Hand-over after Tuesday's visit. The customer hires out driver-training rigs to circuits and company events, and its own crews set up and mend them. It wants a single-seat, six-axis racing motion simulator, 60 a year.

**Use:** indoor halls, eight hours a day, 150 days a year, for five years. Drivers weigh up to 120 kg and stand 1.55 to 1.90 m tall.

**Motion**, one axis at a time about mid-travel:
- 220 mm heave, 240 mm surge, 300 mm sway
- ±15° roll, ±8° pitch, ±10° yaw
- 350 mm/s vertically
- short cues of 1 g upward and fore-and-aft, 0.4 g sideways

**Place:** at rest within 2.3 m long, 1.35 m wide and 1.55 m high. At most 280 kg without the driver. One 230 V, 16 A outlet, and no more than 3.3 kW.

**Their standard kit**, all of which moves with the driver:
- bucket seat, 530 mm wide, 7 kg, four M8 inserts on 240 × 210 mm
- curved 49-inch monitor, 1,190 mm wide, 14 kg, VESA 100
- wheel motor, 120 × 120 × 190 mm, four M8 on 80 × 130 mm, 27 N m peak
- two pedals, each on two M8 bolts 210 mm apart; the brake is pressed with up to 2 kN

**Safety:** driver and attendant must each be able to stop it. It then stays where it is, as it does in a power cut. A control fault must not drive one part of the frame into another. People will stand on the base, and fingers must not reach live parts.

**Service:** the van carries one spare drive unit. It must replace any that fails, on site, with hand tools.

We are a welded-frame and machining shop. We have no moulds or press tools, and two fitters build each machine.

**Design reasoning**

**What has to move**

Seat, wheel, pedals and monitor come to about 38 kg, and I allow 64 kg for a steel cockpit frame. With a 120 kg driver and the sliding ends of the drives, about 230 kg moves.

The usual answer is six legs under a platform. A leg with enough stroke for 220 mm of heave is about 660 mm long when shut. Splayed 35°, it stands 540 mm high. My cockpit is about 1,060 mm from its lowest tie to the top of the monitor, so the machine would stand near 1.65 m, and the limit is 1.55 m. I therefore hang the cockpit between its legs. Four stand at the corners, 1,450 mm apart lengthwise, with feet at ±522 mm and tips at ±331 mm.

Four corner legs leave surge and one sideways motion free, so two more "drag" legs run back under the footwell to the cockpit floor. With their feet on the base frame they would slope about 36°, and 56% of their push would lift the nose. I raise the feet on a post to slope them 12°, which makes that 20%. Parallel drag legs could not resist sway, so I splay them 19°.

**One leg, used six times**

The single spare settles this: all six legs are the same unit. Each is 660 to 910 mm between ball centres, a stroke of 250 mm. A corner leg then rises from 632 to 890 mm, which is 258 mm of heave.

A housed servo with brake and coupling needs some 160 mm. A frameless motor straight on the screw's tail, with a flat brake and encoder, needs 98 mm. The difference would come out of the stroke and leave 188 mm, too little for the heave.

The motor gives 2.5 N m lasting and 7 N m peak at 2,400 rpm. On a 16 × 10 ball screw:
- speed: 40 turns/s × 10 mm = 400 mm/s
- lasting force: 2.5 × 2π × 0.9 / 0.010 = 1.4 kN; peak 3.9 kN

A 5 mm lead would stop at 200 mm/s. A 20 mm lead would give 0.7 kN, and a corner leg already carries about 580 N at rest, on average.

Rotor inertia counts at this lead. Rotor, hub, screw and brake disc come to about 2.3 × 10⁻⁴ kg m², and times (2π/0.010)² that acts like 90 kg in each leg. In heave, the peak force leaves (15.0 − 2.3) kN for about 570 kg, or 2.3 g. The lasting force gives only 0.6 g, so strong cues must be short.

Thrust runs from rod end to rod, piston, nut, screw, a 7201 bearing pair, and through the stacked housings to the lower rod end. Four M5 tie rods clamp the stack, and the shroud only covers it. The rod is a 41 mm hexagon in a hexagonal acetal bush, which stops it turning. An acetal band guides the piston in a 60 mm honed barrel. Rubber bumpers stand 1 mm beyond each end of the stroke.

The M12 rod ends tilt 25° and sit in forks, on M12 bolts in double shear: 3,900 / (2 × 113) = 17 MPa.

**Post, base and cockpit**

At peak surge the drag legs push 2 × 3.9 × 0.93 = 7.2 kN, about 225 mm above the foot of the post. That is 1,630 N m on a 108 × 8 mm tube, or 28 MPa. Sway at the lasting force twists the neck by 2 × 1,400 × 0.93 × 0.285 = 740 N m. At 63.5 × 12.5 mm it sees 17 MPa; a cue at full peak force would make 48 MPa. Cues reverse it, so the weld's stress swings by 34 to 96 MPa. Its fatigue life isn't shown, and has to be worked out from a count of cues before release.

The base is 50 × 50 × 2.5 mm box tube over a 4 mm floor plate, which carries the electrics. Three steel covers close it, with box-tube ribs under them because people stand there.

The cockpit has two bent 54 mm side tubes, 45 mm crossbars and a floor of 40 mm box tube. The front crossbar arches 85 mm over the driver's feet. The front tie takes the drag legs, so it has a 4 mm wall and welded end caps, and each seat bracket hooks over it. The pedals bolt through the footwell floor into tapped rails at 30 mm pitch. The monitor's post stands on the wheel motor's deck, over the dash bar.

**How sixty a year gets made**

Frames are sawn tube, laser-cut sheet and press-brake folds, welded in jigs. Leg parts are turned: 360 of each a year suits a lathe with bored jaws, and their bearing seats are cut in one chucking. The barrel is an extrusion, because its ribs, its screw ports and the position sensor's flat then come with the section, and the ports only need tapping. The acetal parts are turned, and the rod's bush is broached, which needs no mould. Motors, screws, brakes, encoders, position sensors, bearings, drives and switchgear are bought. Whether two fitters keep pace isn't known until a first build is timed.

**Power, stopping and cables**

Six legs at lasting force and full speed draw 6 × 14 = 84 A at 48 V, and the 2 kW supply gives 42 A. A 12 F buffer covers the rest: 42 A × 0.6 s / 12 F = 2 V of sag for a whole stroke, and its own resistance costs about 3 V more.

Either stop button opens a two-channel safety relay, which removes torque and closes the brakes. A corner leg at rest asks about 580 × 0.010 / 2π = 0.9 N m of a 4 N m brake. The encoders are absolute, so nothing has to home.

The legs cannot use every mix of strokes. If a corner leg leans 11° further inward than at rest, its end cap comes within 8 mm of the cross tube. The controller limits the mix and the relay checks it, but both read the same encoders. So a rubber safety edge lies on the tube under each cap and stops the machine on its own.

The edges feel only that lean, and a wrong encoder could still drive other parts together. So each leg has a second position sensor that owes nothing to the encoder: a strip on the barrel reads a magnet in the piston through the aluminium wall. Its range of 256 mm covers the stroke of 250, and its ends are taught at the bumpers on the bench. The relay stops the machine when sensor and encoder differ by more than 3 mm; at 400 mm/s, 5 ms of lag between them already makes 2 mm.

Each leg has one cable with a plug. The corner legs plug in under the end covers, the drag legs behind the post's head. One conduit rolls in a free loop ahead of the base and carries power and signals to the cockpit.

**Assembly and exchange**

The legs are built on the bench while base and cockpit are welded and coated. The drag legs are bolted to the cockpit, which is offered up from behind on a fixture; their feet are bolted, and then the corner legs swing in. Covers, seat, wheel and monitor follow. To change a leg, the crew props the cockpit, takes off the covers over the plug if it is a corner leg, undoes two bolts and one plug, and draws the cable through. The drag legs' upper bolts lie across their lower ones, so a spare that goes in there first has its upper rod end turned by a quarter. The new encoder is taught its zero on the lower bumper.

**Check against the brief**

- Heave: met, 258 mm. Surge: met, 273 mm.
- Sway 360 mm, roll ±21°, yaw ±12°: met on estimates, to be tested.
- Pitch: met at ±9°, the tightest of the six. More would need a longer stroke or a shorter wheelbase.
- Vertical speed: met, at least 400 mm/s.
- Cues: 2.3 g up and about 1.9 g in surge at peak force. In sway the drag legs reach their lasting force at 0.47 g, before rotor inertia, which takes about a tenth of that; short cues may use the peak force. Met on paper, to be tested.
- Size at rest: met, at 2,005 × 1,190 × 1,362 mm.
- Mass: 240 to 255 kg, met on the estimate, to be weighed.
- Supply: not shown. The loads add up to 3.1 kW, so 3.3 kW or 14.4 A holds only if both power supplies reach 92% efficiency. Their data must prove that, or the 48 V current limit must come down.
- Life: 6,000 h asked. At a mean 1 kN and 100 mm/s the 10.8 kN screw reaches about 35,000 h. The acetal guides and the rod ends are to be tested, and the welds of base and cockpit still need a fatigue sum.
- Drivers: 0.35 m of height asks about 175 mm of pedal travel. Met, 240 mm.
- Customer's kit: met, all four patterns are matched.
- Wheel torque: 27 N m puts about 340 N on the motor's M8 bolts, each good for over 10 kN. Met.
- Brake effort: about 145 MPa in the pedal rails against a yield of 345, met for a single press. Fatigue at their tapped holes is to be worked out, and the rails made deeper if it fails. The cockpit's give is to be tested.
- Stop and power cut: met, the brakes are spring-applied, and all 230 kg on two corner legs would ask 1.9 N m of each 4 N m brake.
- Control fault: not met yet. The relay checks the mix, and each leg's second sensor shows it when an encoder is wrong. But the legs run on a little after a stop, and the safety edges cover only a corner leg's inward lean. How far the legs run on has to be measured before the relay's limits can keep all other parts from meeting. The second sensors are to be tested.
- Standing on the base: about 190 MPa in the longest rib under 1,200 N, against a yield of 355, met there. A heel on the 2 mm sheet between ribs isn't worked out; it may need thicker sheet or closer ribs.
- Live parts: met. Covers are latched and screwed, terminals that stay live have guards, and the widest air slots are 8 mm, against a 12 mm test finger.
- One spare: met. The time to fit it is to be tested.

Three weak spots stay open. Full surge and full pitch together would tilt a front rod end past its 25°, so the controller must leave that mix out. The drag legs pass the cockpit by only a millimetre or two at the tightest place, which the welding jig must prove it can hold, or the cockpit needs more room there. And the post is tall enough for a sway resonance, estimated near 14 Hz, which has to be measured and then kept out of the cues by their filter. The first two could break a rod end or jam a leg if control fails, so before release the relay must be set to trip short of both by the legs' stopping travel and by the 3 mm that an encoder can err before the relay stops the machine. The stopping travel has to be measured, and this margin will cost some mixed strokes. The model doesn't have these trip limits yet.

design.py (build123d, millimetres) builds the pieces and their assembly, and ends with product, the parts list, where each made piece names the folder of its shop programs. Its other words: bodies: what moves as one, the first standing still; joins: how the copies of a body hold; joints: a tree, each at 0 in the pose drawn; holds_by: the pair that keeps a setting, or hand, or load; stops: copies that meet at the end of a range; loops: pins that close a linkage; couples: gears, screws, belts and cables; cables: drawn only; order: each copy with the way it comes from, and how far; show: about six seconds of the product at work; beside: lies by the product; carries: the load of its use; yearly: how many are made in a year; spec: the ratings, loads, sizes and flows of such a product; turn: leaves its place by turning; drives: what moves each axis; tools: tool points with their payload; unit: two parts of one bought reducer or screw; tolerances: datums, sizes and fits that matter, by piece. Part 1 of 5:

FILE: design.py
"""Six-axis racing motion simulator: a cockpit hung on six like ball-screw legs. x right, y forward from the rear feet, z up."""

import functools
import math

from build123d import *


# ---- Joint centres
WHEELBASE = 1450
FOOT_X, TIP_X = 522, 331
LEG_LENGTH = 720  # ball to ball, as it stands
STROKE, LEG_OUT = 250, 60  # whole travel, and how far each leg stands out
LEG_INSET = FOOT_X - TIP_X
LEG_RISE = math.sqrt(LEG_LENGTH**2 - LEG_INSET**2)
DRAG_FOOT_X, DRAG_TIP_X, DRAG_SLOPE = 285, 55, 12  # the two drag legs under the footwell; at this splay 0.47 g of sway asks their rated force
DRAG_RISE = math.sqrt(LEG_LENGTH**2 - (DRAG_FOOT_X - DRAG_TIP_X)**2)

# ---- Base
TUBE, TUBE_WALL, TUBE_R = 50, 2.5, 3
FRAME_Z = 20  # underside of the tubes
FRAME_TOP, FOOT_Z = FRAME_Z + TUBE, FRAME_Z + TUBE / 2
TIP_Z = FOOT_Z + LEG_RISE
SHOE_BACK, SHOE_NOSE, SHOE_R, SHOE_T = 63, 24, 38, 4  # lengths each way from the bolt
SHOE_RELIEF = 4  # the web ends short of the cheeks' nose, so that a drag leg's jam nut swings past it
FORK, FORK_PLAY = 40.2, 0.2  # inside every shoe and crossbar; the ball with its spacers is narrower by the play, which the bolt draws shut
BOLT, BOLT_L, BOLT_HOLE, BOLT_FLANGE_D, SPACER_SEAT = 12, 70, 12.2, 26, 16
CROSS_X = FOOT_X - SHOE_BACK
WAIST_X, WAIST_Y = 253, 368
ARM_ANGLE = math.degrees(math.atan2(CROSS_X - WAIST_X, WAIST_Y - TUBE / 2))
PAD_X, PAD_D, SOLE_T = 500, 120, 3
FLOOR_T, FLOOR_X, FLOOR_INSET = 4, 430, 6  # the plate under the frame
LEG_CABLE_X, POST_CABLE_X, CABLE_HOLE, ACCESS_HOLE = 160, 85, 32, 38  # a grommet goes in through an access hole
SOCKETS_X, SOCKET_D, SOCKET_L = (-60, 60, -120, 120), 24, 60  # mains, network, main switch, pendant
LEG_SOCKET_D, LEG_SOCKET_L, LEG_PLUG_D, LEG_PLUG_L = 20, 28, 18, 42
SOCKET_FLANGE, SOCKET_SCREWS = (26, 31, 3), [(-9.5, 12), (9.5, -12)]  # D-size panel flange, M3
TAB_AT, TAB_W, TAB_FOOT, TAB_SCREWS = (242, 54, 62), 34, 28, [(18, -9), (18, 9)]  # a corner leg is plugged in under an end cover
DRAG_SOCKET_X, DRAG_CABLE_X, DRAG_LOOP = 45, 120, 177  # a drag leg is plugged in behind the post's head
TAIL_BEND = 36  # every leg's cable has a free tail of 445, laid in bends of this radius
EDGE, EDGE_LEAD_Y, EDGE_HOLE = (25, 44, 8), 14, 6  # the safety edge under each corner leg's end cap
FEED_BOX, FEED_BOX_AT, FEED_PITCH = (134, 104, 40), (91, -30), 114  # where the umbilical starts, on the front of the post's head
FEED_INLET_X, FEED_OUTLET_X = 62, 125
CONDUIT_D, GLAND_D, GLAND_L, LOOP_BEND, LOOP_Y = 20, 24, 14, 155, 1935  # the umbilical and its rolling loop
POST_D, POST_WALL, POST_TOP = 108, 8, 204
POST_FOOT_D, POST_FOOT_W, POST_FOOT_BACK, POST_FOOT_T = 118, 140, 110, 10
CONE_D, CONE_H, CONE_SPIGOT = 66, 15, 4
NECK_D, NECK_WALL, NECK_BACK, HEAD_PLATE_L, HEAD_PLATE_T = 63.5, 12.5, 10, 140, 10  # sized for the reversing twist of every sway cue
BEAM_W, BEAM_WALL, SHOE_SWEEP = 100, 5, 12  # the keel and the post's head, whose shoes are swept toward the drag legs
DECK_Z, COVER_T, COVER_INSET, COVER_LAP = 115, 2, 2, 8
COVER_RIB, MIDDLE_RIBS_Y, TOE_RIB_Y, WAIST_RIB_Y = (40, 20, 1.5), (-240, -80, 80, 240), 135, 315  # the covers are stepped on
MIDDLE_RIB_L, TOE_RIB_L, WAIST_RIB_L = 490, 660, 520
LOUVRE, LOUVRE_PITCH, LOUVRE_COUNT = (60, 4), (72, 9), (7, 3)  # air inlets in the middle cover's skirts
SCALLOP_AT, SCALLOP_R = (432, 10), 140
NOTCH_X, NOTCH_D, SLOT_W, SLOT_Y = 183, 34, 128, 96
NOTCH_Y = WAIST_Y - NOTCH_D / 3
CUP_D, CUP_H = 42, 20  # shuts each finger notch off from the electrics
COVER_SCREW_X, COVER_SCREW_UP = 254, 7
COVER_SCREW_Y, LUG = 400, (20, 12, 14)  # the middle cover's screws, and the tapped lug behind each skirt
LATCH_END_X, LATCH_ARM, LATCH_SIDE_Y = 180, 135, 440
LATCH_PITCH, CATCH_UP, LATCH_T = 18, 36, 1.5
RIVET_HOLE, RIVET_NUT_D = 4.1, 6  # holes for blind rivets 4 mm and rivet nuts M4 in the thin walls
RIVET_NUT_BODY, RIVET_NUT_HEAD, RIVET_NUT_L, RIVET_NUT_THREAD = 5.9, 1, 11, 4.5
PENDANT, PENDANT_AT = (130, 64, 44), (420, -420)  # the attendant's hand-held stop and reset buttons, put down by the base

# ---- Leg
CAP_AT, HOUSING_AT, BRAKE_AT, TAIL_AT, STATOR_AT = 62, 78, 116, 119, 139
HUB_AT, BLOCK_AT, BEARING_AT, BARREL_AT, NOSE_AT, PLATE_AT = 125, 179, 188, 210, 538, 576
MAGNET_AT, TAIL_END, ROTOR_KEY_AT, BRAKE_KEY_AT, TAIL_FLATS_AT = 88, 94, 145, 104, 164
SHROUD_D, SHROUD_WALL, LIP_D, LIP_T, PLATE_T = 102, 2, 103, 2, 3
PLUG_D = SHROUD_D - 2 * SHROUD_WALL - 1  # end cap and nose, inside the shroud's raw bore
SHROUD_L = PLATE_AT - CAP_AT - LIP_T - 0.5
VENT_DS, VENT_PITCH, VENT_COUNT, VENT_ROWS = (5.5, 4.5, 3.5, 2.5), 10.5, 24, (165, 522)
SHROUD_SCREWS_AT, CAP_SCREW_TURNS, NOSE_SCREW_TURNS = (72, 566), (68, 180, 292), (0, 90, 180, 270)
TIE_R, NOSE_SCREWS = 43, 12
BODY_D, HOUSING_L, BRAKE_BORE = 95, 107, 78
STATOR_D, STACK, WINDING, STATOR_BORE, AIR_GAP, ROTOR_BORE = 70, 36, 5, 51, 0.6, 40
BRAKE_D, BRAKE_L, BRAKE_PCD = 76, 27, 66
LEAD_SLOT_R, LEAD_SLOT_W = 39, 18  # the leads run down past the brake
CABLE_R, LEG_CABLE_D, CABLE_BUSH_D, WELL_R, WELL_D, WELL_DEEP = 28, 9, 12, 33, 24, 12
ENCODER_D, ENCODER_H, ENCODER_PITCH, ENCODER_GRIP = 42, 6, 32, 3
SCREW_D, LEAD, SCREW_L, JOURNAL_D, TAIL_D, TIP_L = 16, 10, 340, 12, 10, 11
TIP_BUSH_L, CLIP_GROOVE_D, CLIP_GROOVE_W = 8, 9.6, 1.1  # DIN 471 10 x 1
BEARING_D, BEARING_W, TAIL_BEARING_D, TAIL_BEARING_W = 32, 20, 22, 6  # 7201 pair, 6900
LOCK_NUT_T, HOLDER_SPIGOT_D, HOLDER_SPIGOT_L = 6, 7, 4
SCREW_AT = BEARING_AT + BEARING_W
KEY, KEY_SUNK, KEY_IN_HUB = 3, 1.8, 1.4  # DIN 6885
NUT_D, NUT_L, NUT_FLANGE_D, NUT_FLANGE_T, NUT_FLATS, NUT_PCD = 28, 57, 48, 10, 40, 38  # DIN 69051
NUT_ANGLES, NUT_TURN = (0, 45, 135, 180, 225, 315), -22.5  # turned so that its grease port looks outboard
NIPPLE_L, NIPPLE_HOLE, GREASE_HOLE, GREASE_PLUG_D = 5.5, 11, 8, 10
LOWER_BUMPER_AT, LOWER_BUMPER, UPPER_BUMPER, SPARE = 213, (57, 38, 15), (56, 10), 1  # at 40% squeeze either takes an unbraked leg's 12 J, with no metal touching
PISTON_SKIRT = NUT_FLANGE_T + 6  # reaches past the nut's flange and screw heads, and meets the lower bumper
PISTON_AT = LOWER_BUMPER_AT + LOWER_BUMPER[2] + SPARE + LEG_OUT
NUT_AT = PISTON_AT + PISTON_SKIRT
GREASE_AT = NUT_AT - NUT_FLANGE_T / 2 - LEG_OUT  # the holes in barrel and shroud meet the nipple when the leg is parked
PISTON_L, PISTON_RIM, BAND_SEAT, PISTON_PINS_Z = 48, 4, 54, 40
PIN_D, PIN_L, PIN_TURNS = 6, 12, (30, 210)  # they carry the pull, and clock the piston, with the nut's nipple, to the rod's hexagon
BARREL_BORE, BARREL_WALL, BARREL_L, RIB, PORT_BOSS, BREATHER_D, BREATHERS = 60, 3, 350, 4, 9.6, 6, (11, 323)
PISTON_MAGNET, PISTON_MAGNET_R, PISTON_MAGNET_Z = (8, 4), 22, 23  # the position sensor reads it through the barrel's wall
SENSOR, SENSOR_FLAT, SENSOR_SEAT = (8, 10, 268), 12, BARREL_BORE / 2 + BARREL_WALL + 0.5  # on a flat of the barrel, between the breathers
SENSOR_AT = PISTON_AT + PISTON_MAGNET_Z - LEG_OUT + (STROKE - SENSOR[2]) / 2
SENSOR_LEAD, LEAD_GROOVE = (45.5, -4), (8, 4)  # its lead runs down a groove in block and housing to the lead slot
ROD_FLATS, ROD_BORE, ROD_L, ROD_SEAT, ROD_SPIGOT = 41, 29, 321, 36, 16
ROD_AT = PISTON_AT + PISTON_L - ROD_SPIGOT
ROD_CAP_SPIGOT, ROD_CAP_L, ROD_CAP_FLATS, ROD_CAP_TAP = 16, 34, 22, 38
BUSH_D, BUSH_FLANGE_D, BUSH_FLANGE_T, BUSH_PIN_R, NOSE_LIP = 54, 74, 6, 32.5, 3
WIPER_T, WIPER_ROOM = 3, 2  # the felt is squeezed by a third
RING_PINS, HUB_SCREW_Z = 32, 6
EYE_D, EYE_W, RACE_W, BALL_D, BALL_W, SHANK_L, JAM_T = 32, 12, 9, 24, 18, 80, 8  # the shank is ordered 26 longer than the stock one
EYE_TILT = 25  # a wide ball in a narrow race; all four upright legs or both drag legs run out alone ask 17 degrees

# ---- Turned sections: (diameter, up to z, pitch if threaded), outside and inside. Bores
HUB_L = BEARING_AT - LOCK_NUT_T - HUB_AT  # its nose stops on the lock nut
CAP_STEPS = [(LIP_D, LIP_T), (PLUG_D, HOUSING_AT - CAP_AT), (BRAKE_BORE - 0.05, 19)], [(BOLT, 19, 1.75)]
HOUSING_STEPS = [(BODY_D, HOUSING_L)], [
    (BRAKE_BORE, BRAKE_AT - HOUSING_AT), (18, TAIL_AT - HOUSING_AT - 0.5), (TAIL_BEARING_D + 0.03, HUB_AT - HOUSING_AT),
    (STATOR_D - 2.4, STATOR_AT - HOUSING_AT), (STATOR_D + 0.05, HOUSING_L)]
HUB_STEPS = [(13.5, 2), (24, 10), (44, 12), (ROTOR_BORE - 0.03, 52), (20, HUB_L)], [(TAIL_D, 30), (JOURNAL_D + 1, HUB_L)]
RING_STEPS = [(40, BEARING_AT - BLOCK_AT, 1.5)], [(25, BEARING_AT - BLOCK_AT)]
BLOCK_STEPS = [(50, 3), (STATOR_D, HOUSING_AT + HOUSING_L - BLOCK_AT), (BODY_D, BARREL_AT - BLOCK_AT), (BARREL_BORE - 0.3, LOWER_BUMPER_AT - BLOCK_AT), (LOWER_BUMPER[1] - 0.2, 36)], [
    (40, 7.5, 1.5), (40.5, 10), (BEARING_D, SCREW_AT - BLOCK_AT), (26, 30), (20, 36)]
PISTON_STEPS = [(58.5, PISTON_RIM), (BAND_SEAT, PISTON_L)], [(NUT_FLANGE_D + 1, PISTON_SKIRT), (NUT_D + 0.03, PISTON_L - ROD_SPIGOT - 1), (ROD_SEAT, PISTON_L)]
BAND_D, BAND_L = BARREL_BORE - 0.2, PISTON_L - PISTON_RIM  # in the honed bore
BAND_SLIT = 3  # 65 K of warmth close it by 1; only the band's wall grows, and takes 0.04 of the play
BAND_LAND, BAND_RAMP, BAND_WAIST = 12, 4, 57.4  # it bears at its two ends, and the waist between them holds grease
BAND_STEPS = [(BAND_D, BAND_LAND), ((BAND_D, BAND_WAIST), BAND_LAND + BAND_RAMP), (BAND_WAIST, BAND_L - BAND_LAND - BAND_RAMP), ((BAND_WAIST, BAND_D), BAND_L - BAND_LAND), (BAND_D, BAND_L)], [
    (BAND_SEAT, BAND_L)]
ROD_STEPS = [(ROD_SEAT - 0.03, ROD_SPIGOT), (48, ROD_L)], [(ROD_BORE, ROD_L - ROD_CAP_SPIGOT - 4), (32.5, ROD_L - ROD_CAP_SPIGOT - 1), (32, ROD_L, 1.5)]
TIP_BUSH_STEPS = [(ROD_BORE - 1, TIP_BUSH_L)], [(TAIL_D - 0.08, TIP_BUSH_L)]  # it turns clear of the rod's drawn bore, and catches the screw's tip if that whips
HOLDER_L = TAIL_END - MAGNET_AT + HOLDER_SPIGOT_L
HOLDER_STEPS = [(TAIL_D - 0.5, TAIL_END - MAGNET_AT), (HOLDER_SPIGOT_D - 0.04, HOLDER_L)], [(6.06, 2.5), (4.5, HOLDER_L)]
ROD_CAP_STEPS = [(32, ROD_CAP_SPIGOT - 2.5, 1.5), (29.6, ROD_CAP_SPIGOT), (38, ROD_CAP_SPIGOT + 2), (25, ROD_CAP_SPIGOT + ROD_CAP_L)], [
    (10.25, ROD_CAP_SPIGOT + ROD_CAP_L - ROD_CAP_TAP), (BOLT, ROD_CAP_SPIGOT + ROD_CAP_L, 1.75)]
NOSE_L = PLATE_AT - NOSE_AT
BUSH_SEAT = NOSE_L - BUSH_FLANGE_T - WIPER_ROOM
NOSE_STEPS = [(BARREL_BORE - 0.3, BARREL_AT + BARREL_L - NOSE_AT), (PLUG_D, NOSE_L)], [(49, NOSE_LIP), (BUSH_D, BUSH_SEAT), (BUSH_FLANGE_D + 0.4, NOSE_L)]
BUSH_L = BUSH_SEAT - NOSE_LIP - 1 + BUSH_FLANGE_T
BUSH_STEPS = [(BUSH_D + 0.08, BUSH_L - BUSH_FLANGE_T), (BUSH_FLANGE_D, BUSH_L)], [(ROD_FLATS, BUSH_L)]
BUSH_FLATS = ROD_FLATS + 0.35  # on drawn hexagon, h11, anodised; with room for the press fit to close it, and for warm acetal
BAR, BAR_WALL = 45, 3  # the crossbars; their forks are milled out of this wall
SPACER_L = (FORK - FORK_PLAY - BALL_W) / 2
SHOE_SPACER_STEPS, BAR_SPACER_STEPS = (  # the spigot ends short of the cheek's outer face, on which the flanges of bolt and nut bear
    ([(15.4, 2), ((15.4, 20), 7), (20, SPACER_L), (SPACER_SEAT + 0.05, SPACER_L + cheek - 0.3)], [(BOLT_HOLE, SPACER_L + cheek - 0.3)]) for cheek in (SHOE_T, (BAR - FORK) / 2))
PAD_STEPS = [(PAD_D, FRAME_Z - SOLE_T)], [(8, FRAME_Z - SOLE_T, 1.25)]
CUP_STEPS = [(CUP_D, CUP_H)], []
CONE_STEPS = [(POST_D - 2 * POST_WALL - 0.5, CONE_SPIGOT), (POST_D, CONE_SPIGOT + 1), ((POST_D, CONE_D), CONE_SPIGOT + CONE_H)], [(NECK_D - 2 * NECK_WALL, CONE_SPIGOT + CONE_H)]

# ---- Cockpit
BAR_TIP_R, BAR_TAPER_X, FORK_CUT_X, FORK_CUT_R = 16, 308, 315, 6
ARCH_X, ARCH_RISE = 180, 85  # the front crossbar arches over the driver's feet
TOOLING_X, TOOLING_HOLE = 208, 6.5  # for the screws that hold the crossbars on the mill
SIDE_D, SIDE_WALL, SIDE_BEND_R, SIDE_X, SIDE_Z, SIDE_OVER = 54, 2, 160, 242, 775, 28
SIDE_PATH = [(SIDE_X, -SIDE_OVER, SIDE_Z), (SIDE_X, 80, SIDE_Z), (355, 590, 650), (317, 960, 834), (SIDE_X, WHEELBASE - 80, SIDE_Z), (SIDE_X, WHEELBASE + SIDE_OVER, SIDE_Z)]
RAIL, RAIL_WALL, RAIL_X, RAIL_Z, RAIL_END = 40, 2, 158, 342, 780
FRONT_TIE_WALL, FRONT_TIE_BACK = 4, 10  # the tie that takes the drag legs lies behind their balls, clear of their shrouds
TIE_CAP_T, TIE_CAP_VENT = 2, 4  # its welded ends, and the hole that lets the air out
UPRIGHT_DEEP, RECLINE = 30, 37
REAR_TIE_Y = 320
BRACE_T, BRACE_LEAN, BRACE_ROLL, BRACE_FOOT_Z = 4, 32, 5, 362
BRACE_FOOT, BRACE_KNEE, BRACE_EAR = (280, 640), (560, 860), [(1070, 740), (880, 805), (665, 692), (640, 628)]  # y; y; (y, z)
STOP_AT, STOP_PITCH, STOP_SHELF = (850, 690), 48, (72, 56)  # the driver's stop button, on a shelf inside the right brace
DASH_Y, DASH_X = 1100, 315
DECK_W, DECK_L, DECK_H, PLATE_STEEL = 144, 274, 40, 4
WHEEL_REACH = (-25, 15)  # the wheel motor slides this far in the deck's slots
WHEEL_MOTOR, WHEEL_MOTOR_L, WHEEL_MOTOR_Y, WHEEL_MOTOR_HOLES = 120, 190, -135, (80, 130)
WHEEL_OUT, WHEEL_T, WHEEL_FLANGE_D, WHEEL_FLANGE_T, WHEEL_SUNK = 80, 22, 86, 12, 6
WHEEL_PCD = 70
PEDAL_FLOOR_Z, PEDAL_BOX_X, PEDAL_BOX_Y = 515, 180, (860, 1735)  # its floor keeps the feet off the drag legs
PEDAL_BAR, PEDAL_RAIL_H = 20, 25  # bars across that floor and two tapped rails along it
PEDAL_X, PEDAL_Y, PEDAL_UP, PEDAL_HOLES, PEDAL_TRAVEL = 70, 1450, 30, (-45, 165), 15  # set for a driver of 1.76 m
PEDAL_REACH, PEDAL_PITCH = (1300, 1540), 30  # for drivers of 1.5 to 1.95 m
SCREEN_W, SCREEN_H, SCREEN_R, SCREEN_T, SCREEN_BACK, SCREEN_Z, SCREEN_TILT = 1190, 372, 1020, 18, 62, 1169, 2
VESA, VESA_PLATE = 100, 124  # VESA MIS-D 100 x 100, M4
WING_T, WING_Z, WING_X, WING_DROP, WING_Y, WING_SKIRT = 2.5, 821, 179, 35, (-28, 95), 23
WING_WINDOW, WING_WINDOW_AT, WING_SCREWS_Y = (84, 56), (95, 45), (-12, 12)
SHELF_X, SHELF_Y, PILLAR_L, PILLARS = 190, (-28, 80), 15, [(-102, -14), (102, -14), (0, 50)]
SEAT_T, SEAT_STEP, SEAT_BACK_AT, SEAT_RECLINE = 6, 5, (-14, 1087), 31
SEAT_ROWS = [  # y and z on the centre line, tilt of the section, half width of the flat, half width, depth, lip
    (4, 1125, 0, 20, 35, 10, 6), (-8, 1118, 0, 36, 58, 24, 9), (-13, 1106, 0, 47, 74, 38, 11), (-10, 1087, 0, 54, 89, 52, 12),
    (4, 1058, 0, 62, 108, 64, 13), (22, 1025, 0, 70, 129, 74, 14), (50, 978, 0, 80, 157, 86, 15), (78, 936, 0, 92, 189, 98, 19),
    (106, 892, 0, 106, 235, 110, 24), (135, 848, 0, 120, 263, 116, 26), (163, 803, 0, 128, 265, 112, 26), (196, 750, 3, 136, 240, 104, 24),
    (240, 676, 10, 148, 218, 104, 20), (284, 598, 22, 158, 216, 112, 18), (322, 522, 38, 166, 215, 124, 18), (364, 456, 58, 170, 214, 134, 18),
    (430, 426, 80, 170, 213, 136, 18), (500, 433, 95, 170, 213, 128, 18), (590, 458, 104, 170, 214, 112, 18), (670, 480, 104, 170, 216, 94, 18),
    (735, 496, 102, 170, 216, 78, 18), (780, 505, 98, 169, 215, 64, 18), (810, 508, 92, 168, 212, 52, 17), (830, 507, 86, 166, 208, 42, 16)]
SEAT_WINDOW, SEAT_BEAD = [(55, 893), (143, 893), (99, 1012), (54, 979)], (5, 2)  # and the width and height of its rim
SEAT_PANEL = [(50, -5), (66, 88), (32, 104), (35, 264), (112, 265), (144, 284), (156, 350), (126, 440)]  # across, and down the back
SEAT_MOUNT, SEAT_SLOPE, SEAT_BOLTS = (590, 444), 15, (240, 210)  # y and z amid the four inserts
BRACKET_X, BRACKET_L, BRACKET_FLANGE, BRACKET_T = 147, 250, 36, 5
HOOK_L, HOOK_H, HOOK_R = 32, 10, 16  # each seat bracket hooks over the front tie and takes its twist; a drag leg's bolt goes in above the hook
HUB_X, HUB_PITCH, HUB_W, HUB_H, DASH_EARTH_X = 170, 90, 36, 34, 262  # the junction box and the earth screw on the front of the dash bar
LEAD_D, CHEEK_RUN_Z = 5, 550  # the leads of pedals and stop button; the pedals' and the umbilical run outside the footwell's cheeks
CONDUIT_CLIPS_Y, LEAD_CLIPS_Y = (1720, 1680, 1440, 1200), (1720, 1460, 1200)
RISE_CLIP_AT, STOP_CLIP_AT, TIES_UP = (1145, 685), (985, 730), (110, 225)  # (y, z); (y, z); up the monitor post
CLIP_W, CLIP_WALL, CLIP_GRIP, CLIP_REACH = 12, 2.3, 1.8, 8.5  # P-clips: the screw stands this far from the cable's skin

# ---- Electrics on the floor plate: length, width, height, sockets, and where each stands (x, y, turn)
DRIVE, DRIVES_AT = (160, 100, 32, 4), [(x, y, turn) for y, turn in ((520, 90), (730, 90)) for x in (-130, 0, 130)]
SUPPLY, SUPPLY_AT = (270, 127, 41, 3), (-136, 1240, -90)
BUFFER, BUFFER_AT = (270, 127, 41, 5), (136, 1240, -90)
PRECHARGE, PRECHARGE_AT = (70, 44, 30, 3), (226, 1228, -90)
DC_CONTACTOR, DC_CONTACTOR_AT = (70, 50, 38, 3), (140, 943, 0)
FUSE_BOX, FUSE_BOX_AT = (60, 120, 34, 9), (138, 872, -90)
SHUNT, SHUNT_AT = (120, 56, 36, 1), (129, 998, 180)
CONTROL_SUPPLY, CONTROL_SUPPLY_AT = (194, 55, 26, 2), (-108, 310, 0)
COMPUTER, COMPUTER_AT, PLUG_ROOM = (180, 180, 48, 4), (-100, 930, 0), 68  # its sockets are in its end, with this room for straight plugs
GUARD_L, GUARD_H, GUARD_T, GUARD_NOTCH = 22, 13, 1.5, 9  # over the screw terminals of all that a stop leaves live; the wires fill its notches
FAN, FAN_H, FAN_PITCH, FANS_AT = 92, 38, 82.5, [(x * 252, 1322) for x in (-1, 1)]
DIN_AT, DIN_L = (-110, 150), 200  # EN 60715 rail, 35 x 7.5
MODULE_W, MODULES_X = 36, (-180, -142, -104, -66)  # breaker, two contactors, safety relay
CONTROLLER, CONTROLLER_HOLES, CONTROLLER_AT, BOARD_T, STANDOFF = (110, 80), (100, 70), (120, 240), 1.6, 8
HEADERS = {"24 V": (-42, -14), "stop": (-42, 14), "CAN": (43, -14), "USB": (33, 3)}  # on the controller board
EAR, LANE, RAMP = 8, 82, 46  # the cables climb over RAMP to the height LANE, between the ties and the covers' ribs
EARTHS_AT = [(-30, 90), (-228, 150), (30, 190), (-215, 1215), (-65, 720)]  # screws for the inlet, the cockpit, and the rear, front and middle cover
STUDS_AT = [(x, y + 20) for x, y in EARTHS_AT[2:]]  # earth studs in those covers
AIR_SLOTS_AT, AIR_SLOT = (125, 110), (90, 8, 16, 5)  # length, width, pitch, count

LOW = (Align.CENTER, Align.CENTER, Align.MIN)
HIGH = (Align.CENTER, Align.CENTER, Align.MAX)
RIGHT, FORWARD, UP = Vector(1, 0, 0), Vector(0, 1, 0), Vector(0, 0, 1)


# ================================================================ Helpers
def sin(degrees):
    return math.sin(math.radians(degrees))


def cos(degrees):
    return math.cos(math.radians(degrees))


def tan(degrees):
    return math.tan(math.radians(degrees))


def ring(radius, count, start=0):
    return [(radius * cos(start + 360 * k / count), radius * sin(start + 360 * k / count)) for k in range(count)]


def grid(across, along):
    return [(x * across / 2, y * along / 2) for y in (-1, 1) for x in (-1, 1)]


def radial(radius, turn, z):
    """A place on a cylinder, with z pointing outward."""
    return Rot(0, 0, turn) * Pos(radius, 0, z) * Rot(0, 90, 0)


def frame(origin, z, y):
    return Location(Plane(origin, x_dir=Vector(y).cross(z), z_dir=z))


def wall(steps, side, edge=0.5):
    """Corners (diameter, z) of a turned outside (side 1) or bore (side -1). Edges that stand proud are chamfered."""
    points, low = [], 0
    for k, (d, high, *pitch) in enumerate(steps):
        if isinstance(d, tuple):
            points += [(d[0], low), (d[1], high)]
        else:
            ends = []
            for j, z, way, meets in ((k - 1, low, 1, 1), (k + 1, high, -1, 0)):
                other = steps[j][0] if 0 <= j < len(steps) else d - side * 99
                drop = side * (d - (other[meets] if isinstance(other, tuple) else other)) / 2
                size = min(0.8 * pitch[0] if pitch else edge, (high - low) / 3) if drop > 1.3 else 0
                ends.append([(d - 2 * side * size, z), (d, z + way * size)][::way] if size else [(d, z)])
            points += ends[0] + ends[1]
        low = high
    return [p for p, q in zip(points, [None] + points) if p != q]


def turned_walls(steps, edge):
    return wall(steps[0], 1, edge), wall(steps[1], -1, min(edge, 0.5)) if steps[1] else [(0, 0), (0, steps[0][-1][1])]


def turned(steps, edge=0.5):
    """The half section of a turned piece, to revolve about z."""
    outside, inside = turned_walls(steps, edge)
    with BuildSketch(Plane.XZ) as half:
        Polygon(*[(d / 2, z) for d, z in outside + inside[::-1]], align=None)
    return half.sketch


def tube_corner(thick):
    return max(TUBE_R, 1.2 * thick)


def box_tube(w, h, thick, length, mitres=(0, 0)):
    """A tube along x about the origin, w along y. Each end is mitred about z."""
    with BuildPart() as tube:
        with BuildSketch(Plane.YZ):
            RectangleRounded(w, h, tube_corner(thick))
            RectangleRounded(w - 2 * thick, h - 2 * thick, tube_corner(thick) - thick, mode=Mode.SUBTRACT)
        extrude(amount=length / 2 + w, both=True)
        for end, mitre in zip((-1, 1), mitres):
            split(bisect_by=Plane((end * length / 2, 0, 0), z_dir=(end * cos(mitre), -end * sin(mitre), 0)), keep=Keep.BOTTOM)
    return tube.part


def drilling(holes):
    """Cylinders for holes given as (place, diameter, depth); each goes down its place's z."""
    return [place * Solid.make_cylinder(d / 2, depth + 1, Plane.XY.offset(-depth)) for place, d, depth in holes]


def fold(sheet, a, b, angle, thick):
    """A bend, of inside radius `thick`, on the edge a to b of a sheet that lies left of that edge on the plane `sheet`.
    Gives the bend and the plane of the flange: x from b to a, y away from the bend. A positive angle folds up."""
    a, b, up = sheet.from_local_coords(a), sheet.from_local_coords(b), sheet.z_dir
    axis = Axis(a + up * (2 * thick if angle > 0 else -thick), a - b if angle > 0 else b - a)
    bend = Solid.revolve(Face(Wire.make_polygon([a, b, b + up * thick, a + up * thick])), abs(angle), axis)
    turn = lambda v: v.rotate(Axis((0, 0, 0), axis.direction), abs(angle))
    return bend, Plane(axis.position + turn(b - axis.position), x_dir=turn(a - b), z_dir=turn(up))


def sheet_face(plane, corners, radius=0):
    with BuildSketch(plane) as outline:
        with BuildLine():
            Polyline(*corners, close=True)
        make_face()
        if radius:
            fillet(outline.vertices().filter_by(lambda v: v.Y > 1), radius)
    return outline.sketch


def hexagon(flats):
    return ring(flats / 2 / cos(30), 6)


# ================================================================ Leg
TIE_BOLTS = ring(TIE_R, 4, 45)
NOSE_RING = ring(TIE_R, NOSE_SCREWS, 15)
NOSE_SHORT = [p for k, p in enumerate(NOSE_RING) if k % 3 != 1]
BRAKE_SCREWS = ring(BRAKE_PCD / 2, 3, 60)
NUT_HOLES, NUT_SCREWS = ([(NUT_PCD / 2 * cos(a + turn), NUT_PCD / 2 * sin(a + turn)) for a in NUT_ANGLES] for turn in (0, NUT_TURN))
NUT_PORT = radial(NUT_FLANGE_D / 2, 180 - NUT_TURN, -NUT_FLANGE_T / 2)
ENCODER_SCREWS = ring(ENCODER_PITCH / 2, 2, 90)
CAP_L = CAP_STEPS[0][-1][1]
TIE_L, TIE_ENGAGED, BARREL_TAP, ENCODER_TAP, NUT_TAP = 168, 12, 16, 11, 13
CAP_SIDE_HOLES = [(radial(PLUG_D / 2, turn, SHROUD_SCREWS_AT[0] - CAP_AT), 4, 8) for turn in CAP_SCREW_TURNS]
NOSE_SIDE_HOLES = [(radial(PLUG_D / 2, turn, SHROUD_SCREWS_AT[1] - NOSE_AT), 4, 8) for turn in NOSE_SCREW_TURNS]
SHROUD_SCREWS = [(turn, level) for level, turns in zip(SHROUD_SCREWS_AT, (CAP_SCREW_TURNS, NOSE_SCREW_TURNS)) for turn in turns]
SHROUD_HOLES = [
    (radial(SHROUD_D / 2, (k + row / 2) * 360 / VENT_COUNT, first + way * row * VENT_PITCH - CAP_AT - LIP_T), d, SHROUD_WALL + 1)
    for first, way in zip(VENT_ROWS, (1, -1)) for row, d in enumerate(VENT_DS) for k in range(VENT_COUNT)
] + [(radial(SHROUD_D / 2, turn, level - CAP_AT - LIP_T), 4.5, SHROUD_WALL + 1) for turn, level in SHROUD_SCREWS] + [
    (radial(SHROUD_D / 2, 180, GREASE_AT - CAP_AT - LIP_T), GREASE_PLUG_D, SHROUD_WALL + 1)]
BARREL_HOLES = [(radial(BARREL_BORE / 2 + BARREL_WALL, turn, z), BREATHER_D, BARREL_WALL + 1) for z in BREATHERS for turn in (0, 180)] + [
    (radial(BARREL_BORE / 2 + BARREL_WALL, 180, GREASE_AT - BARREL_AT), GREASE_HOLE, BARREL_WALL + 1)]
BARREL_TAPS = [(Pos(x, y, z) * Rot(flip, 0, 0), 5, BARREL_TAP) for x, y in TIE_BOLTS for z, flip in ((0, 180), (BARREL_L, 0))]
BRAKE_TAPS = [(Pos(x, y, BRAKE_AT - HOUSING_AT) * Rot(180, 0, 0), 4, HUB_AT - BRAKE_AT) for x, y in BRAKE_SCREWS]
HUB_TAPS = [(radial(HUB_STEPS[0][1][0] / 2, 90, HUB_SCREW_Z), 4, 8)]
PISTON_TAPS = [(radial(BAND_SEAT / 2, 90, PISTON_PINS_Z), 4, 10)]
PISTON_PIN_HOLES = [(radial(BAND_SEAT / 2, turn, PISTON_PINS_Z), PIN_D, 11) for turn in PIN_TURNS]
ROD_PIN_HOLES = [(radial(ROD_SEAT / 2, turn, PISTON_AT + PISTON_PINS_Z - ROD_AT), PIN_D, 6) for turn in PIN_TURNS]
PISTON_HOLES = [(radial(BAND_SEAT / 2, 180, PISTON_SKIRT - NUT_FLANGE_T / 2 - 0.5), NIPPLE_HOLE, 4),
                (radial(BAND_SEAT / 2, 0, PISTON_MAGNET_Z), PISTON_MAGNET[0] + 0.1, BAND_SEAT / 2 - PISTON_MAGNET_R)]
BAND_HOLES = [(radial(BARREL_BORE / 2, turn, z - PISTON_RIM), d, 4) for turn, z, d in ((90, PISTON_PINS_Z, 4.2), (180, PISTON_SKIRT - NUT_FLANGE_T / 2, GREASE_HOLE))]
LEAD_SLOT_L = STATOR_AT - HOUSING_AT - WINDING - 1
ROD_CAP_SHOULDER = ROD_CAP_SPIGOT + 2.5


def make_end_cap():
    with BuildPart() as cap:
        revolve(turned(CAP_STEPS), Axis.Z)
        with Locations(*TIE_BOLTS):
            Hole(2.75)
        with Locations((WELL_R, 0, CAP_L)):  # the leads swing in here to the cable
            Hole(WELL_D / 2, WELL_DEEP)
        with Locations((CABLE_R, 0, CAP_L)):
            Hole(CABLE_BUSH_D / 2)
        with Locations(*[(x, y, CAP_L) for x, y in ENCODER_SCREWS]):
            Hole(1.5, ENCODER_TAP)
        add(drilling(CAP_SIDE_HOLES), mode=Mode.SUBTRACT)
    return cap.part


def make_motor_housing():
    with BuildPart() as housing:
        revolve(turned(HOUSING_STEPS), Axis.Z)
        with Locations(*TIE_BOLTS):
            Hole(2.75)
        add(drilling(BRAKE_TAPS), mode=Mode.SUBTRACT)
        with BuildSketch():
            with Locations((LEAD_SLOT_R + 10, 0)):
                SlotCenterToCenter(20, LEAD_SLOT_W)
        extrude(amount=LEAD_SLOT_L, mode=Mode.SUBTRACT)
        with Locations((BODY_D / 2, SENSOR_LEAD[1])):  # for the position sensor's lead
            Box(*LEAD_GROOVE, 3 * HOUSING_L, mode=Mode.SUBTRACT)
    return housing.part


def make_rotor_hub():
    with BuildPart() as hub:
        revolve(turned(HUB_STEPS), Axis.Z)
        Box(TAIL_D / 2 + KEY_IN_HUB, KEY, HUB_STEPS[1][0][1], align=(Align.MIN, Align.CENTER, Align.MIN), mode=Mode.SUBTRACT)
        add(drilling(HUB_TAPS), mode=Mode.SUBTRACT)
    return hub.part


def make_bearing_ring():
    """Clamps the outer rings; set with thread lock."""
    with BuildPart() as nut:
        revolve(turned(RING_STEPS), Axis.Z)
        with PolarLocations(RING_PINS / 2, 2):  # for a pin spanner
            Hole(1.5)
    return nut.part


def make_bearing_block():
    with BuildPart() as block:
        revolve(turned(BLOCK_STEPS), Axis.Z)
        with Locations((BODY_D / 2, SENSOR_LEAD[1])):  # for the position sensor's lead
            Box(*LEAD_GROOVE, 3 * HOUSING_L, mode=Mode.SUBTRACT)
        with Locations(*TIE_BOLTS):
            Hole(2.75)
    return block.part


def make_piston():
    with BuildPart() as piston:
        revolve(turned(PISTON_STEPS), Axis.Z)
        with Locations(*[(x, y, PISTON_SKIRT) for x, y in NUT_SCREWS]):
            Cylinder(2.5, NUT_TAP, align=LOW, mode=Mode.SUBTRACT)
        add(drilling(PISTON_TAPS + PISTON_HOLES + PISTON_PIN_HOLES), mode=Mode.SUBTRACT)
    return piston.part


def make_guide_band():
    """Slit, so that warmth lengthens it and it doesn't bind. It is shut in between the piston's rim and the upper bumper, keyed by the set screw, and covers the pins."""
    with BuildPart() as band:
        revolve(turned(BAND_STEPS), Axis.Z)
        Box(BAND_D, BAND_SLIT, BAND_L, align=(Align.MIN, Align.CENTER, Align.MIN), mode=Mode.SUBTRACT)
        add(drilling(BAND_HOLES), mode=Mode.SUBTRACT)
    return band.part


def make_thrust_tube():
    with BuildPart() as tube:
        revolve(turned(ROD_STEPS), Axis.Z)
        with BuildSketch():
            Polygon(*hexagon(ROD_FLATS), align=None)
        extrude(amount=ROD_L, mode=Mode.INTERSECT)
        add(drilling(ROD_PIN_HOLES), mode=Mode.SUBTRACT)
    return tube.part


def make_tip_bush():
    with BuildPart() as bush:
        revolve(turned(TIP_BUSH_STEPS), Axis.Z)
    return bush.part


def make_magnet_holder():
    """Brass, so that the steel screw does not short the magnet's field; slim enough for the brake disc and the tail bearing to pass."""
    with BuildPart() as holder:
        revolve(turned(HOLDER_STEPS), Axis.Z)
    return holder.part


def make_rod_cap():
    """Screwed into the thrust tube with thread lock."""
    with BuildPart() as cap:
        revolve(turned(ROD_CAP_STEPS), Axis.Z)
        with BuildSketch(Plane.XY.offset(ROD_CAP_SHOULDER)):  # spanner flats
            Circle(ROD_FLATS / 2)
            Polygon(*hexagon(ROD_CAP_FLATS), align=None, mode=Mode.SUBTRACT)
        extrude(amount=ROD_CAP_L, mode=Mode.SUBTRACT)
    return cap.part


def barrel_section(bore=BARREL_BORE):
    with BuildSketch() as section:
        Circle(BARREL_BORE / 2 + BARREL_WALL)
        with PolarLocations(TIE_R / 2, 4, 45):
            Rectangle(TIE_R, RIB)
        with Locations(*TIE_BOLTS):
            Circle(PORT_BOSS / 2)
        fillet(section.vertices().filter_by(lambda v: math.hypot(v.X, v.Y) < TIE_R), 1.5)
        with Locations((SENSOR_SEAT, 0)):  # the position sensor's flat
            Rectangle(3, SENSOR_FLAT, align=(Align.MAX, Align.CENTER))
        with Locations(*TIE_BOLTS):
            Circle(2.1, mode=Mode.SUBTRACT)  # screw ports, at the core size of M5
        Circle(bore / 2, mode=Mode.SUBTRACT)
    return section.sketch


def make_guide_barrel():
    with BuildPart() as barrel:
        extrude(barrel_section(), BARREL_L)
        add(drilling(BARREL_HOLES + BARREL_TAPS), mode=Mode.SUBTRACT)
    return barrel.part


def make_nose():
    with BuildPart() as nose:
        revolve(turned(NOSE_STEPS), Axis.Z)
        with Locations(*TIE_BOLTS):
            Hole(2.75)
        with Locations(*NOSE_SHORT):
            Hole(2.5)
        with Locations((0, BUSH_PIN_R)):
            Hole(2)
        add(drilling(NOSE_SIDE_HOLES), mode=Mode.SUBTRACT)
    return nose.part


def make_rod_bush():
    with BuildPart() as bush:
        revolve(turned(BUSH_STEPS), Axis.Z)
        with BuildSketch():
            Polygon(*hexagon(BUSH_FLATS), align=None)
        extrude(amount=NOSE_L, mode=Mode.SUBTRACT)
        with Locations((0, BUSH_PIN_R)):
            Hole(2.05)
    return bush.part


def hexagon_washer(d, flats, thick):
    with BuildPart() as washer:
        with BuildSketch():
            Circle(d / 2)
            Polygon(*hexagon(flats), align=None, mode=Mode.SUBTRACT)
        extrude(amount=thick)
    return washer.part


def make_wiper():
    return hexagon_washer(BUSH_FLANGE_D - 15, ROD_FLATS - 0.4, WIPER_T)


def make_upper_bumper():
    return hexagon_washer(UPPER_BUMPER[0], ROD_FLATS + 0.4, UPPER_BUMPER[1])


def make_lower_bumper():
    outer, inner, thick = LOWER_BUMPER
    with BuildPart() as bumper:
        with BuildSketch():
            Circle(outer / 2)
            Circle(inner / 2, mode=Mode.SUBTRACT)
        extrude(amount=thick)
    return bumper.part


def make_nose_plate():
    with BuildPart() as plate:
        add(hexagon_washer(LIP_D, ROD_FLATS + 2, PLATE_T))
        with Locations(*NOSE_RING):
            Hole(2.75)
    return plate.part


def make_shroud():
    with BuildPart() as shroud:
        with BuildSketch():
            Circle(SHROUD_D / 2)
            Circle(SHROUD_D / 2 - SHROUD_WALL, mode=Mode.SUBTRACT)
        extrude(amount=SHROUD_L)
        add(drilling(SHROUD_HOLES), mode=Mode.SUBTRACT)
    return shroud.part


def joint_spacer(steps):
    """Its spigot is pressed into the cheek, and the bolt, at 45 N m, draws it against the ball."""
    with BuildPart() as spacer:
        revolve(turned(steps, 0.3), Axis.Z)
    return spacer.part


def make_shoe_spacer():
    return joint_spacer(SHOE_SPACER_STEPS)


def make_crossbar_spacer():
    return joint_spacer(BAR_SPACER_STEPS)


# ---- Bought parts of a leg
def make_sleeve(outer, inner, length, edge=0.3):
    with BuildPart() as sleeve:
        revolve(turned(([(outer, length)], [(inner, length)] if inner else []), edge), Axis.Z)
    return sleeve.part


def make_encoder():
    with BuildPart() as encoder:
        Cylinder(ENCODER_D / 2, ENCODER_H, align=LOW)
        chamfer(encoder.edges().sort_by(Axis.Z)[-1], 0.5)
        with Locations(*[(x, y, ENCODER_H) for x, y in ENCODER_SCREWS]):
            CounterBoreHole(1.6, 3, ENCODER_H - ENCODER_GRIP, ENCODER_H)
    return encoder.part


def make_position_sensor():
    """x = 0 is the barrel's flat; its lead leaves at z = 0."""
    with BuildPart() as sensor:
        Box(*SENSOR, align=(Align.MIN, Align.CENTER, Align.MIN))
        fillet(sensor.edges().filter_by(Axis.Z).group_by(Axis.X)[-1], 2)
    return sensor.part


def make_stator():
    with BuildPart() as stack:
        Cylinder(STATOR_D / 2, STACK, align=LOW)
        chamfer(stack.edges().filter_by(GeomType.CIRCLE), 0.4)
        Hole(STATOR_BORE / 2)
        with PolarLocations(STATOR_BORE / 2, 18):
            Box(2.4, 1.2, STACK, align=LOW, mode=Mode.SUBTRACT)  # slot mouths
    return stack.part


def make_windings():
    with BuildPart() as windings:
        with Locations((0, 0, -WINDING), (0, 0, STACK)):
            add(make_sleeve(STATOR_D - 4, STATOR_BORE + 2.6, WINDING, 1.5))
    return windings.part


def make_rotor():
    with BuildPart() as rotor:
        add(make_sleeve(STATOR_BORE - 2 * AIR_GAP, ROTOR_BORE, STACK + 4, 0.4))
        with PolarLocations(STATOR_BORE / 2 - AIR_GAP, 20):
            Box(5, 0.5, STACK + 4, align=LOW, mode=Mode.SUBTRACT)  # between the magnets
    return rotor.part


def make_brake():
    """Flange, sleeves, armature and coil body; it hangs below its mounting face."""
    with BuildPart() as brake:
        Cylinder(BRAKE_D / 2, BRAKE_L, align=HIGH)
        chamfer(brake.edges().group_by(Axis.Z)[0], 0.8)
        with Locations((0, 0, -5)):
            Cylinder(BRAKE_D / 2, 5.6, align=HIGH, mode=Mode.SUBTRACT)
        with Locations(*BRAKE_SCREWS):
            Cylinder(3.5, 12, align=HIGH)
            Hole(2.15)
        Hole(9.5)
    return brake.part


def make_brake_disc():
    with BuildPart() as disc:
        with Locations((0, 0, -5.05)):
            Cylinder(BRAKE_PCD / 2 - 4.5, 5.5, align=HIGH)
            Cylinder(9, 14, align=HIGH)
        Hole(TAIL_D / 2)
        Box(TAIL_D / 2 + KEY_IN_HUB, KEY, BRAKE_L, align=(Align.MIN, Align.CENTER, Align.MAX), mode=Mode.SUBTRACT)
    return disc.part


def make_ball_screw():
    """Its ends are machined to order, the journals to k5, and eased below the tail bearing's seat; z = 0 is the end of the tail."""
    shoulder = SCREW_AT - TAIL_END
    with BuildPart() as screw:
        revolve(turned(([(TAIL_D - 0.04, TAIL_AT - TAIL_END), (TAIL_D, BLOCK_AT - TAIL_END), (JOURNAL_D, shoulder), (SCREW_D, shoulder + SCREW_L), (TAIL_D, shoulder + SCREW_L + TIP_BUSH_L),
                         (CLIP_GROOVE_D, shoulder + SCREW_L + TIP_BUSH_L + CLIP_GROOVE_W), (TAIL_D, shoulder + SCREW_L + TIP_L)], []), 0.4), Axis.Z)
        with BuildSketch(Plane.YZ.offset(TAIL_D / 2 - KEY_SUNK)):
            for level, length in ((ROTOR_KEY_AT, 16), (BRAKE_KEY_AT, 10)):
                with Locations((0, level - TAIL_END)):
                    SlotOverall(length, KEY, rotation=90)
        extrude(amount=KEY, mode=Mode.SUBTRACT)
        with Locations((0, 0, TAIL_FLATS_AT - TAIL_END)), GridLocations(0, TAIL_D, 1, 2):  # a spanner holds it here against the lock nut
            Box(TAIL_D, 2, 10, mode=Mode.SUBTRACT)
        Cylinder(HOLDER_SPIGOT_D / 2, HOLDER_SPIGOT_L + 0.5, align=LOW, mode=Mode.SUBTRACT)
    return screw.part


def make_circlip():
    with BuildPart() as clip:
        with BuildSketch():
            with Locations((-0.4, 0)):
                Circle(6.2)
            with Locations((6.4, 0)):
                RectangleRounded(3.6, 7.4, 1.2)
            with Locations((6.7, -2.1), (6.7, 2.1)):  # for the pliers
                Circle(0.75, mode=Mode.SUBTRACT)
            Circle(CLIP_GROOVE_D / 2, mode=Mode.SUBTRACT)
            Rectangle(10, 1, align=(Align.MIN, Align.CENTER), mode=Mode.SUBTRACT)
        extrude(amount=1)
    return clip.part


def make_ball_nut():
    with BuildPart() as nut:
        Cylinder(NUT_FLANGE_D / 2, NUT_FLANGE_T, align=HIGH)
        Box(NUT_FLANGE_D, NUT_FLATS, NUT_FLANGE_T, align=HIGH, mode=Mode.INTERSECT)
        with Locations(*NUT_HOLES):
            Hole(2.75)
        add(drilling([(NUT_PORT, 6, NIPPLE_L + 1.5)]), mode=Mode.SUBTRACT)
        Cylinder(NUT_D / 2, NUT_L - NUT_FLANGE_T, align=LOW)
        chamfer(nut.edges().sort_by(Axis.Z)[-1], 0.8)
        Hole(SCREW_D / 2 + 0.05)
    return nut.part


def make_grease_nipple():
    with BuildPart() as nipple:
        add(make_hexagon(7, 2.5))
        Cylinder(3, NIPPLE_L, align=HIGH)
        with Locations((0, 0, 2.5)):
            CounterSinkHole(0.75, 2.5)  # the funnel for the gun's point
    return nipple.part


def make_hole_plug(hole, head, thick):
    """Four legs, whose barbs catch behind a wall of this thickness; z = 0 is the wall's face."""
    r, barb_z, tip_z = hole / 2, -thick - 0.4, -thick - 3.4
    with BuildPart() as plug:
        with BuildSketch(Plane.XZ):
            Polygon((0, 1), (0, 0), (r - 0.8, 0), (r - 0.8, tip_z), (r - 0.3, tip_z), (r + 0.35, barb_z), (r - 0.05, barb_z), (r - 0.05, 0), (head / 2, 0), (head / 2, 0.5), (head / 2 - 0.5, 1), align=None)
        revolve(axis=Axis.Z)
        with PolarLocations(0, 2, 0, 180):
            Box(head, hole / 4, -tip_z, align=HIGH, mode=Mode.SUBTRACT)
    return plug.part


def make_key(length):
    with BuildPart() as key:
        with BuildSketch():
            SlotOverall(length, KEY)
        extrude(amount=KEY)
    return key.part


def make_lock_nut():
    with BuildPart() as nut:
        revolve(turned(([(22, LOCK_NUT_T - 1), (18, LOCK_NUT_T)], [(JOURNAL_D, LOCK_NUT_T)]), 0.3), Axis.Z)
        with PolarLocations(11, 4):
            Box(4, 3, 12, mode=Mode.SUBTRACT)
    return nut.part


def make_rod_end():
    with BuildPart() as body:
        Cylinder(EYE_D / 2, EYE_W, rotation=(90, 0, 0))
        fillet(body.edges().filter_by(GeomType.CIRCLE), 1.8)
        with Locations((0, 0, -SHANK_L)):
            add(make_sleeve(BOLT, 0, SHANK_L - EYE_D / 2 + 3, 1))
        Sphere(BALL_D / 2 + 0.03, mode=Mode.SUBTRACT)
        with Locations(Plane.XZ.offset(RACE_W / 2), Plane.XZ.reverse().offset(RACE_W / 2)):  # the race's coned mouths
            Cone(BALL_D / 2 - 0.8, BALL_D / 2 + 0.4, (EYE_W - RACE_W) / 2, align=LOW, mode=Mode.SUBTRACT)
    return body.part


def make_rod_end_ball():
    with BuildPart() as ball:
        Sphere(BALL_D / 2)
        Box(BALL_D, BALL_W, BALL_D, mode=Mode.INTERSECT)
        Cylinder(BOLT / 2, BALL_W, rotation=(90, 0, 0), mode=Mode.SUBTRACT)
    return ball.part


def make_cable_bush():
    with BuildPart() as bush:
        revolve(turned(([(CABLE_BUSH_D + 3, 2), (CABLE_BUSH_D, 2 + CAP_L - WELL_DEEP)], [(LEG_CABLE_D, 2 + CAP_L - WELL_DEEP)])), Axis.Z)
    return bush.part


# ================================================================ Base
ARM_ALONG = Vector(sin(ARM_ANGLE), -cos(ARM_ANGLE))  # the rear right arm, from waist to foot
ARM_OUT = Vector(cos(ARM_ANGLE), sin(ARM_ANGLE))
WAIST = Vector(WAIST_X, WAIST_Y)
KNEE_SHIFT = TUBE / 2 * tan(ARM_ANGLE / 2)
ARM_START = Vector(WAIST_X - TUBE / 2, WAIST_Y - KNEE_SHIFT)
ARM_L = (ARM_START.Y - TUBE / 2) / cos(ARM_ANGLE)
SPINE_L = WHEELBASE - 2 * ARM_START.Y
KEEL_L = WAIST_Y - TUBE / 2  # keel and ties under the covers
SHOE_ASIDE = BEAM_W / 2 / cos(SHOE_SWEEP) - TUBE / 2  # the post's head and the cockpit's front tie, which take the drag legs
HEAD_X = DRAG_FOOT_X - SHOE_BACK * cos(SHOE_SWEEP) + SHOE_ASIDE * sin(SHOE_SWEEP)
HEAD_TO_FEET = SHOE_ASIDE * cos(SHOE_SWEEP) + SHOE_BACK * sin(SHOE_SWEEP)
FRONT_TIE_Z = RAIL_Z + 1.5 * RAIL

DRAG_WAY = Vector(0, -cos(DRAG_SLOPE), sin(DRAG_SLOPE))
DRAG_UP = Vector(0, sin(DRAG_SLOPE), cos(DRAG_SLOPE))
NECK_TO_HEAD = DRAG_UP * (TUBE / 2 + HEAD_PLATE_T) - DRAG_WAY * NECK_BACK
HEAD_AT = Vector(0, WHEELBASE + NECK_TO_HEAD.Y, FRONT_TIE_Z + RAIL / 2 + TUBE / 2 - (HEAD_TO_FEET + DRAG_RISE) * sin(DRAG_SLOPE))
DRAG_FOOT = HEAD_AT + DRAG_WAY * HEAD_TO_FEET
DRAG_TIP = DRAG_FOOT + DRAG_WAY * DRAG_RISE
FRONT_TIE = Pos(0, DRAG_TIP.Y - FRONT_TIE_BACK, FRONT_TIE_Z)
NECK_L = HEAD_AT.Z - NECK_TO_HEAD.Z - POST_TOP - CONE_H


def on_side(x, side, z=0, half=TUBE / 2):
    """A place on the +y or -y wall of a tube, with z pointing outward."""
    return Pos(x, side * half, z) * Rot(-90 * side, 0, 0)


def latch_holes(x, side):
    return [(on_side(x, side, z * LATCH_PITCH / 2), RIVET_HOLE, TUBE_WALL + 1) for z in (-1, 1)]


def cable_holes(xs, side=1, d=CABLE_HOLE):
    return [(on_side(x, side), d, TUBE_WALL + 1) for x in xs]


def upright_holes(y, top, bottom, thick):
    return [(Pos(0, y, 0) * Rot(flip, 0, 0) * Pos(0, 0, TUBE / 2), d, thick + 1) for flip, d in ((0, top), (180, bottom))]


def socket_holes(face, thick):
    """For a leg socket: the hole for its body, and the two tapped for its flange."""
    return [(face, LEG_SOCKET_D + 0.5, thick + 1)], [(face * Pos(x, y, 0), 3, thick + 1) for x, y in SOCKET_SCREWS]


CROSS_LATCH_HOLES = latch_holes(-LATCH_END_X, -1) + latch_holes(LATCH_END_X, -1)
ARM_HOLES = latch_holes(LATCH_ARM + KNEE_SHIFT - ARM_L / 2, 1)
SPINE_HOLES = latch_holes(WHEELBASE / 2 - LATCH_SIDE_Y, 1) + latch_holes(LATCH_SIDE_Y - WHEELBASE / 2, 1)
EDGE_X = CROSS_X - EDGE[0] / 2
LEG_CABLE_HOLES = cable_holes((-LEG_CABLE_X, LEG_CABLE_X)) + [(Pos(side * EDGE_X, EDGE_LEAD_Y, TUBE / 2), EDGE_HOLE, TUBE_WALL + 1) for side in (-1, 1)]
REAR_CROSS_HOLES = LEG_CABLE_HOLES + [hole for side in (-1, 1) for hole in cable_holes(SOCKETS_X, side, SOCKET_D + 1)]
FRONT_CROSS_HOLES = LEG_CABLE_HOLES + cable_holes((-POST_CABLE_X, POST_CABLE_X)) + upright_holes(0, CABLE_HOLE, ACCESS_HOLE, TUBE_WALL)
VENT_HOLES = [(Pos(0, 0, TUBE / 2), 4, TUBE_WALL + 1)]  # lets the air out while a shut tube is welded
KEEL_HOLES = [(Pos(0, 0, TUBE / 2), 4, BEAM_WALL + 1)]
HEAD_SOCKETS = [on_side(side * DRAG_SOCKET_X, -1, 0, BEAM_W / 2) for side in (-1, 1)]
HEAD_GROMMETS = [on_side(x, side, 0, BEAM_W / 2) for x, side in ((-DRAG_CABLE_X, -1), (DRAG_CABLE_X, -1), (FEED_INLET_X, 1))]
FEED_SCREWS = [on_side(FEED_BOX_AT[0] + way * FEED_PITCH / 2, 1, 0, BEAM_W / 2) for way in (-1, 1)]
HEAD_HOLES = [*[(place, CABLE_HOLE, BEAM_WALL + 1) for place in HEAD_GROMMETS], *upright_holes(-NECK_BACK, ACCESS_HOLE, CABLE_HOLE, BEAM_WALL),
              *[hole for face in HEAD_SOCKETS for hole in socket_holes(face, BEAM_WALL)[0]]]
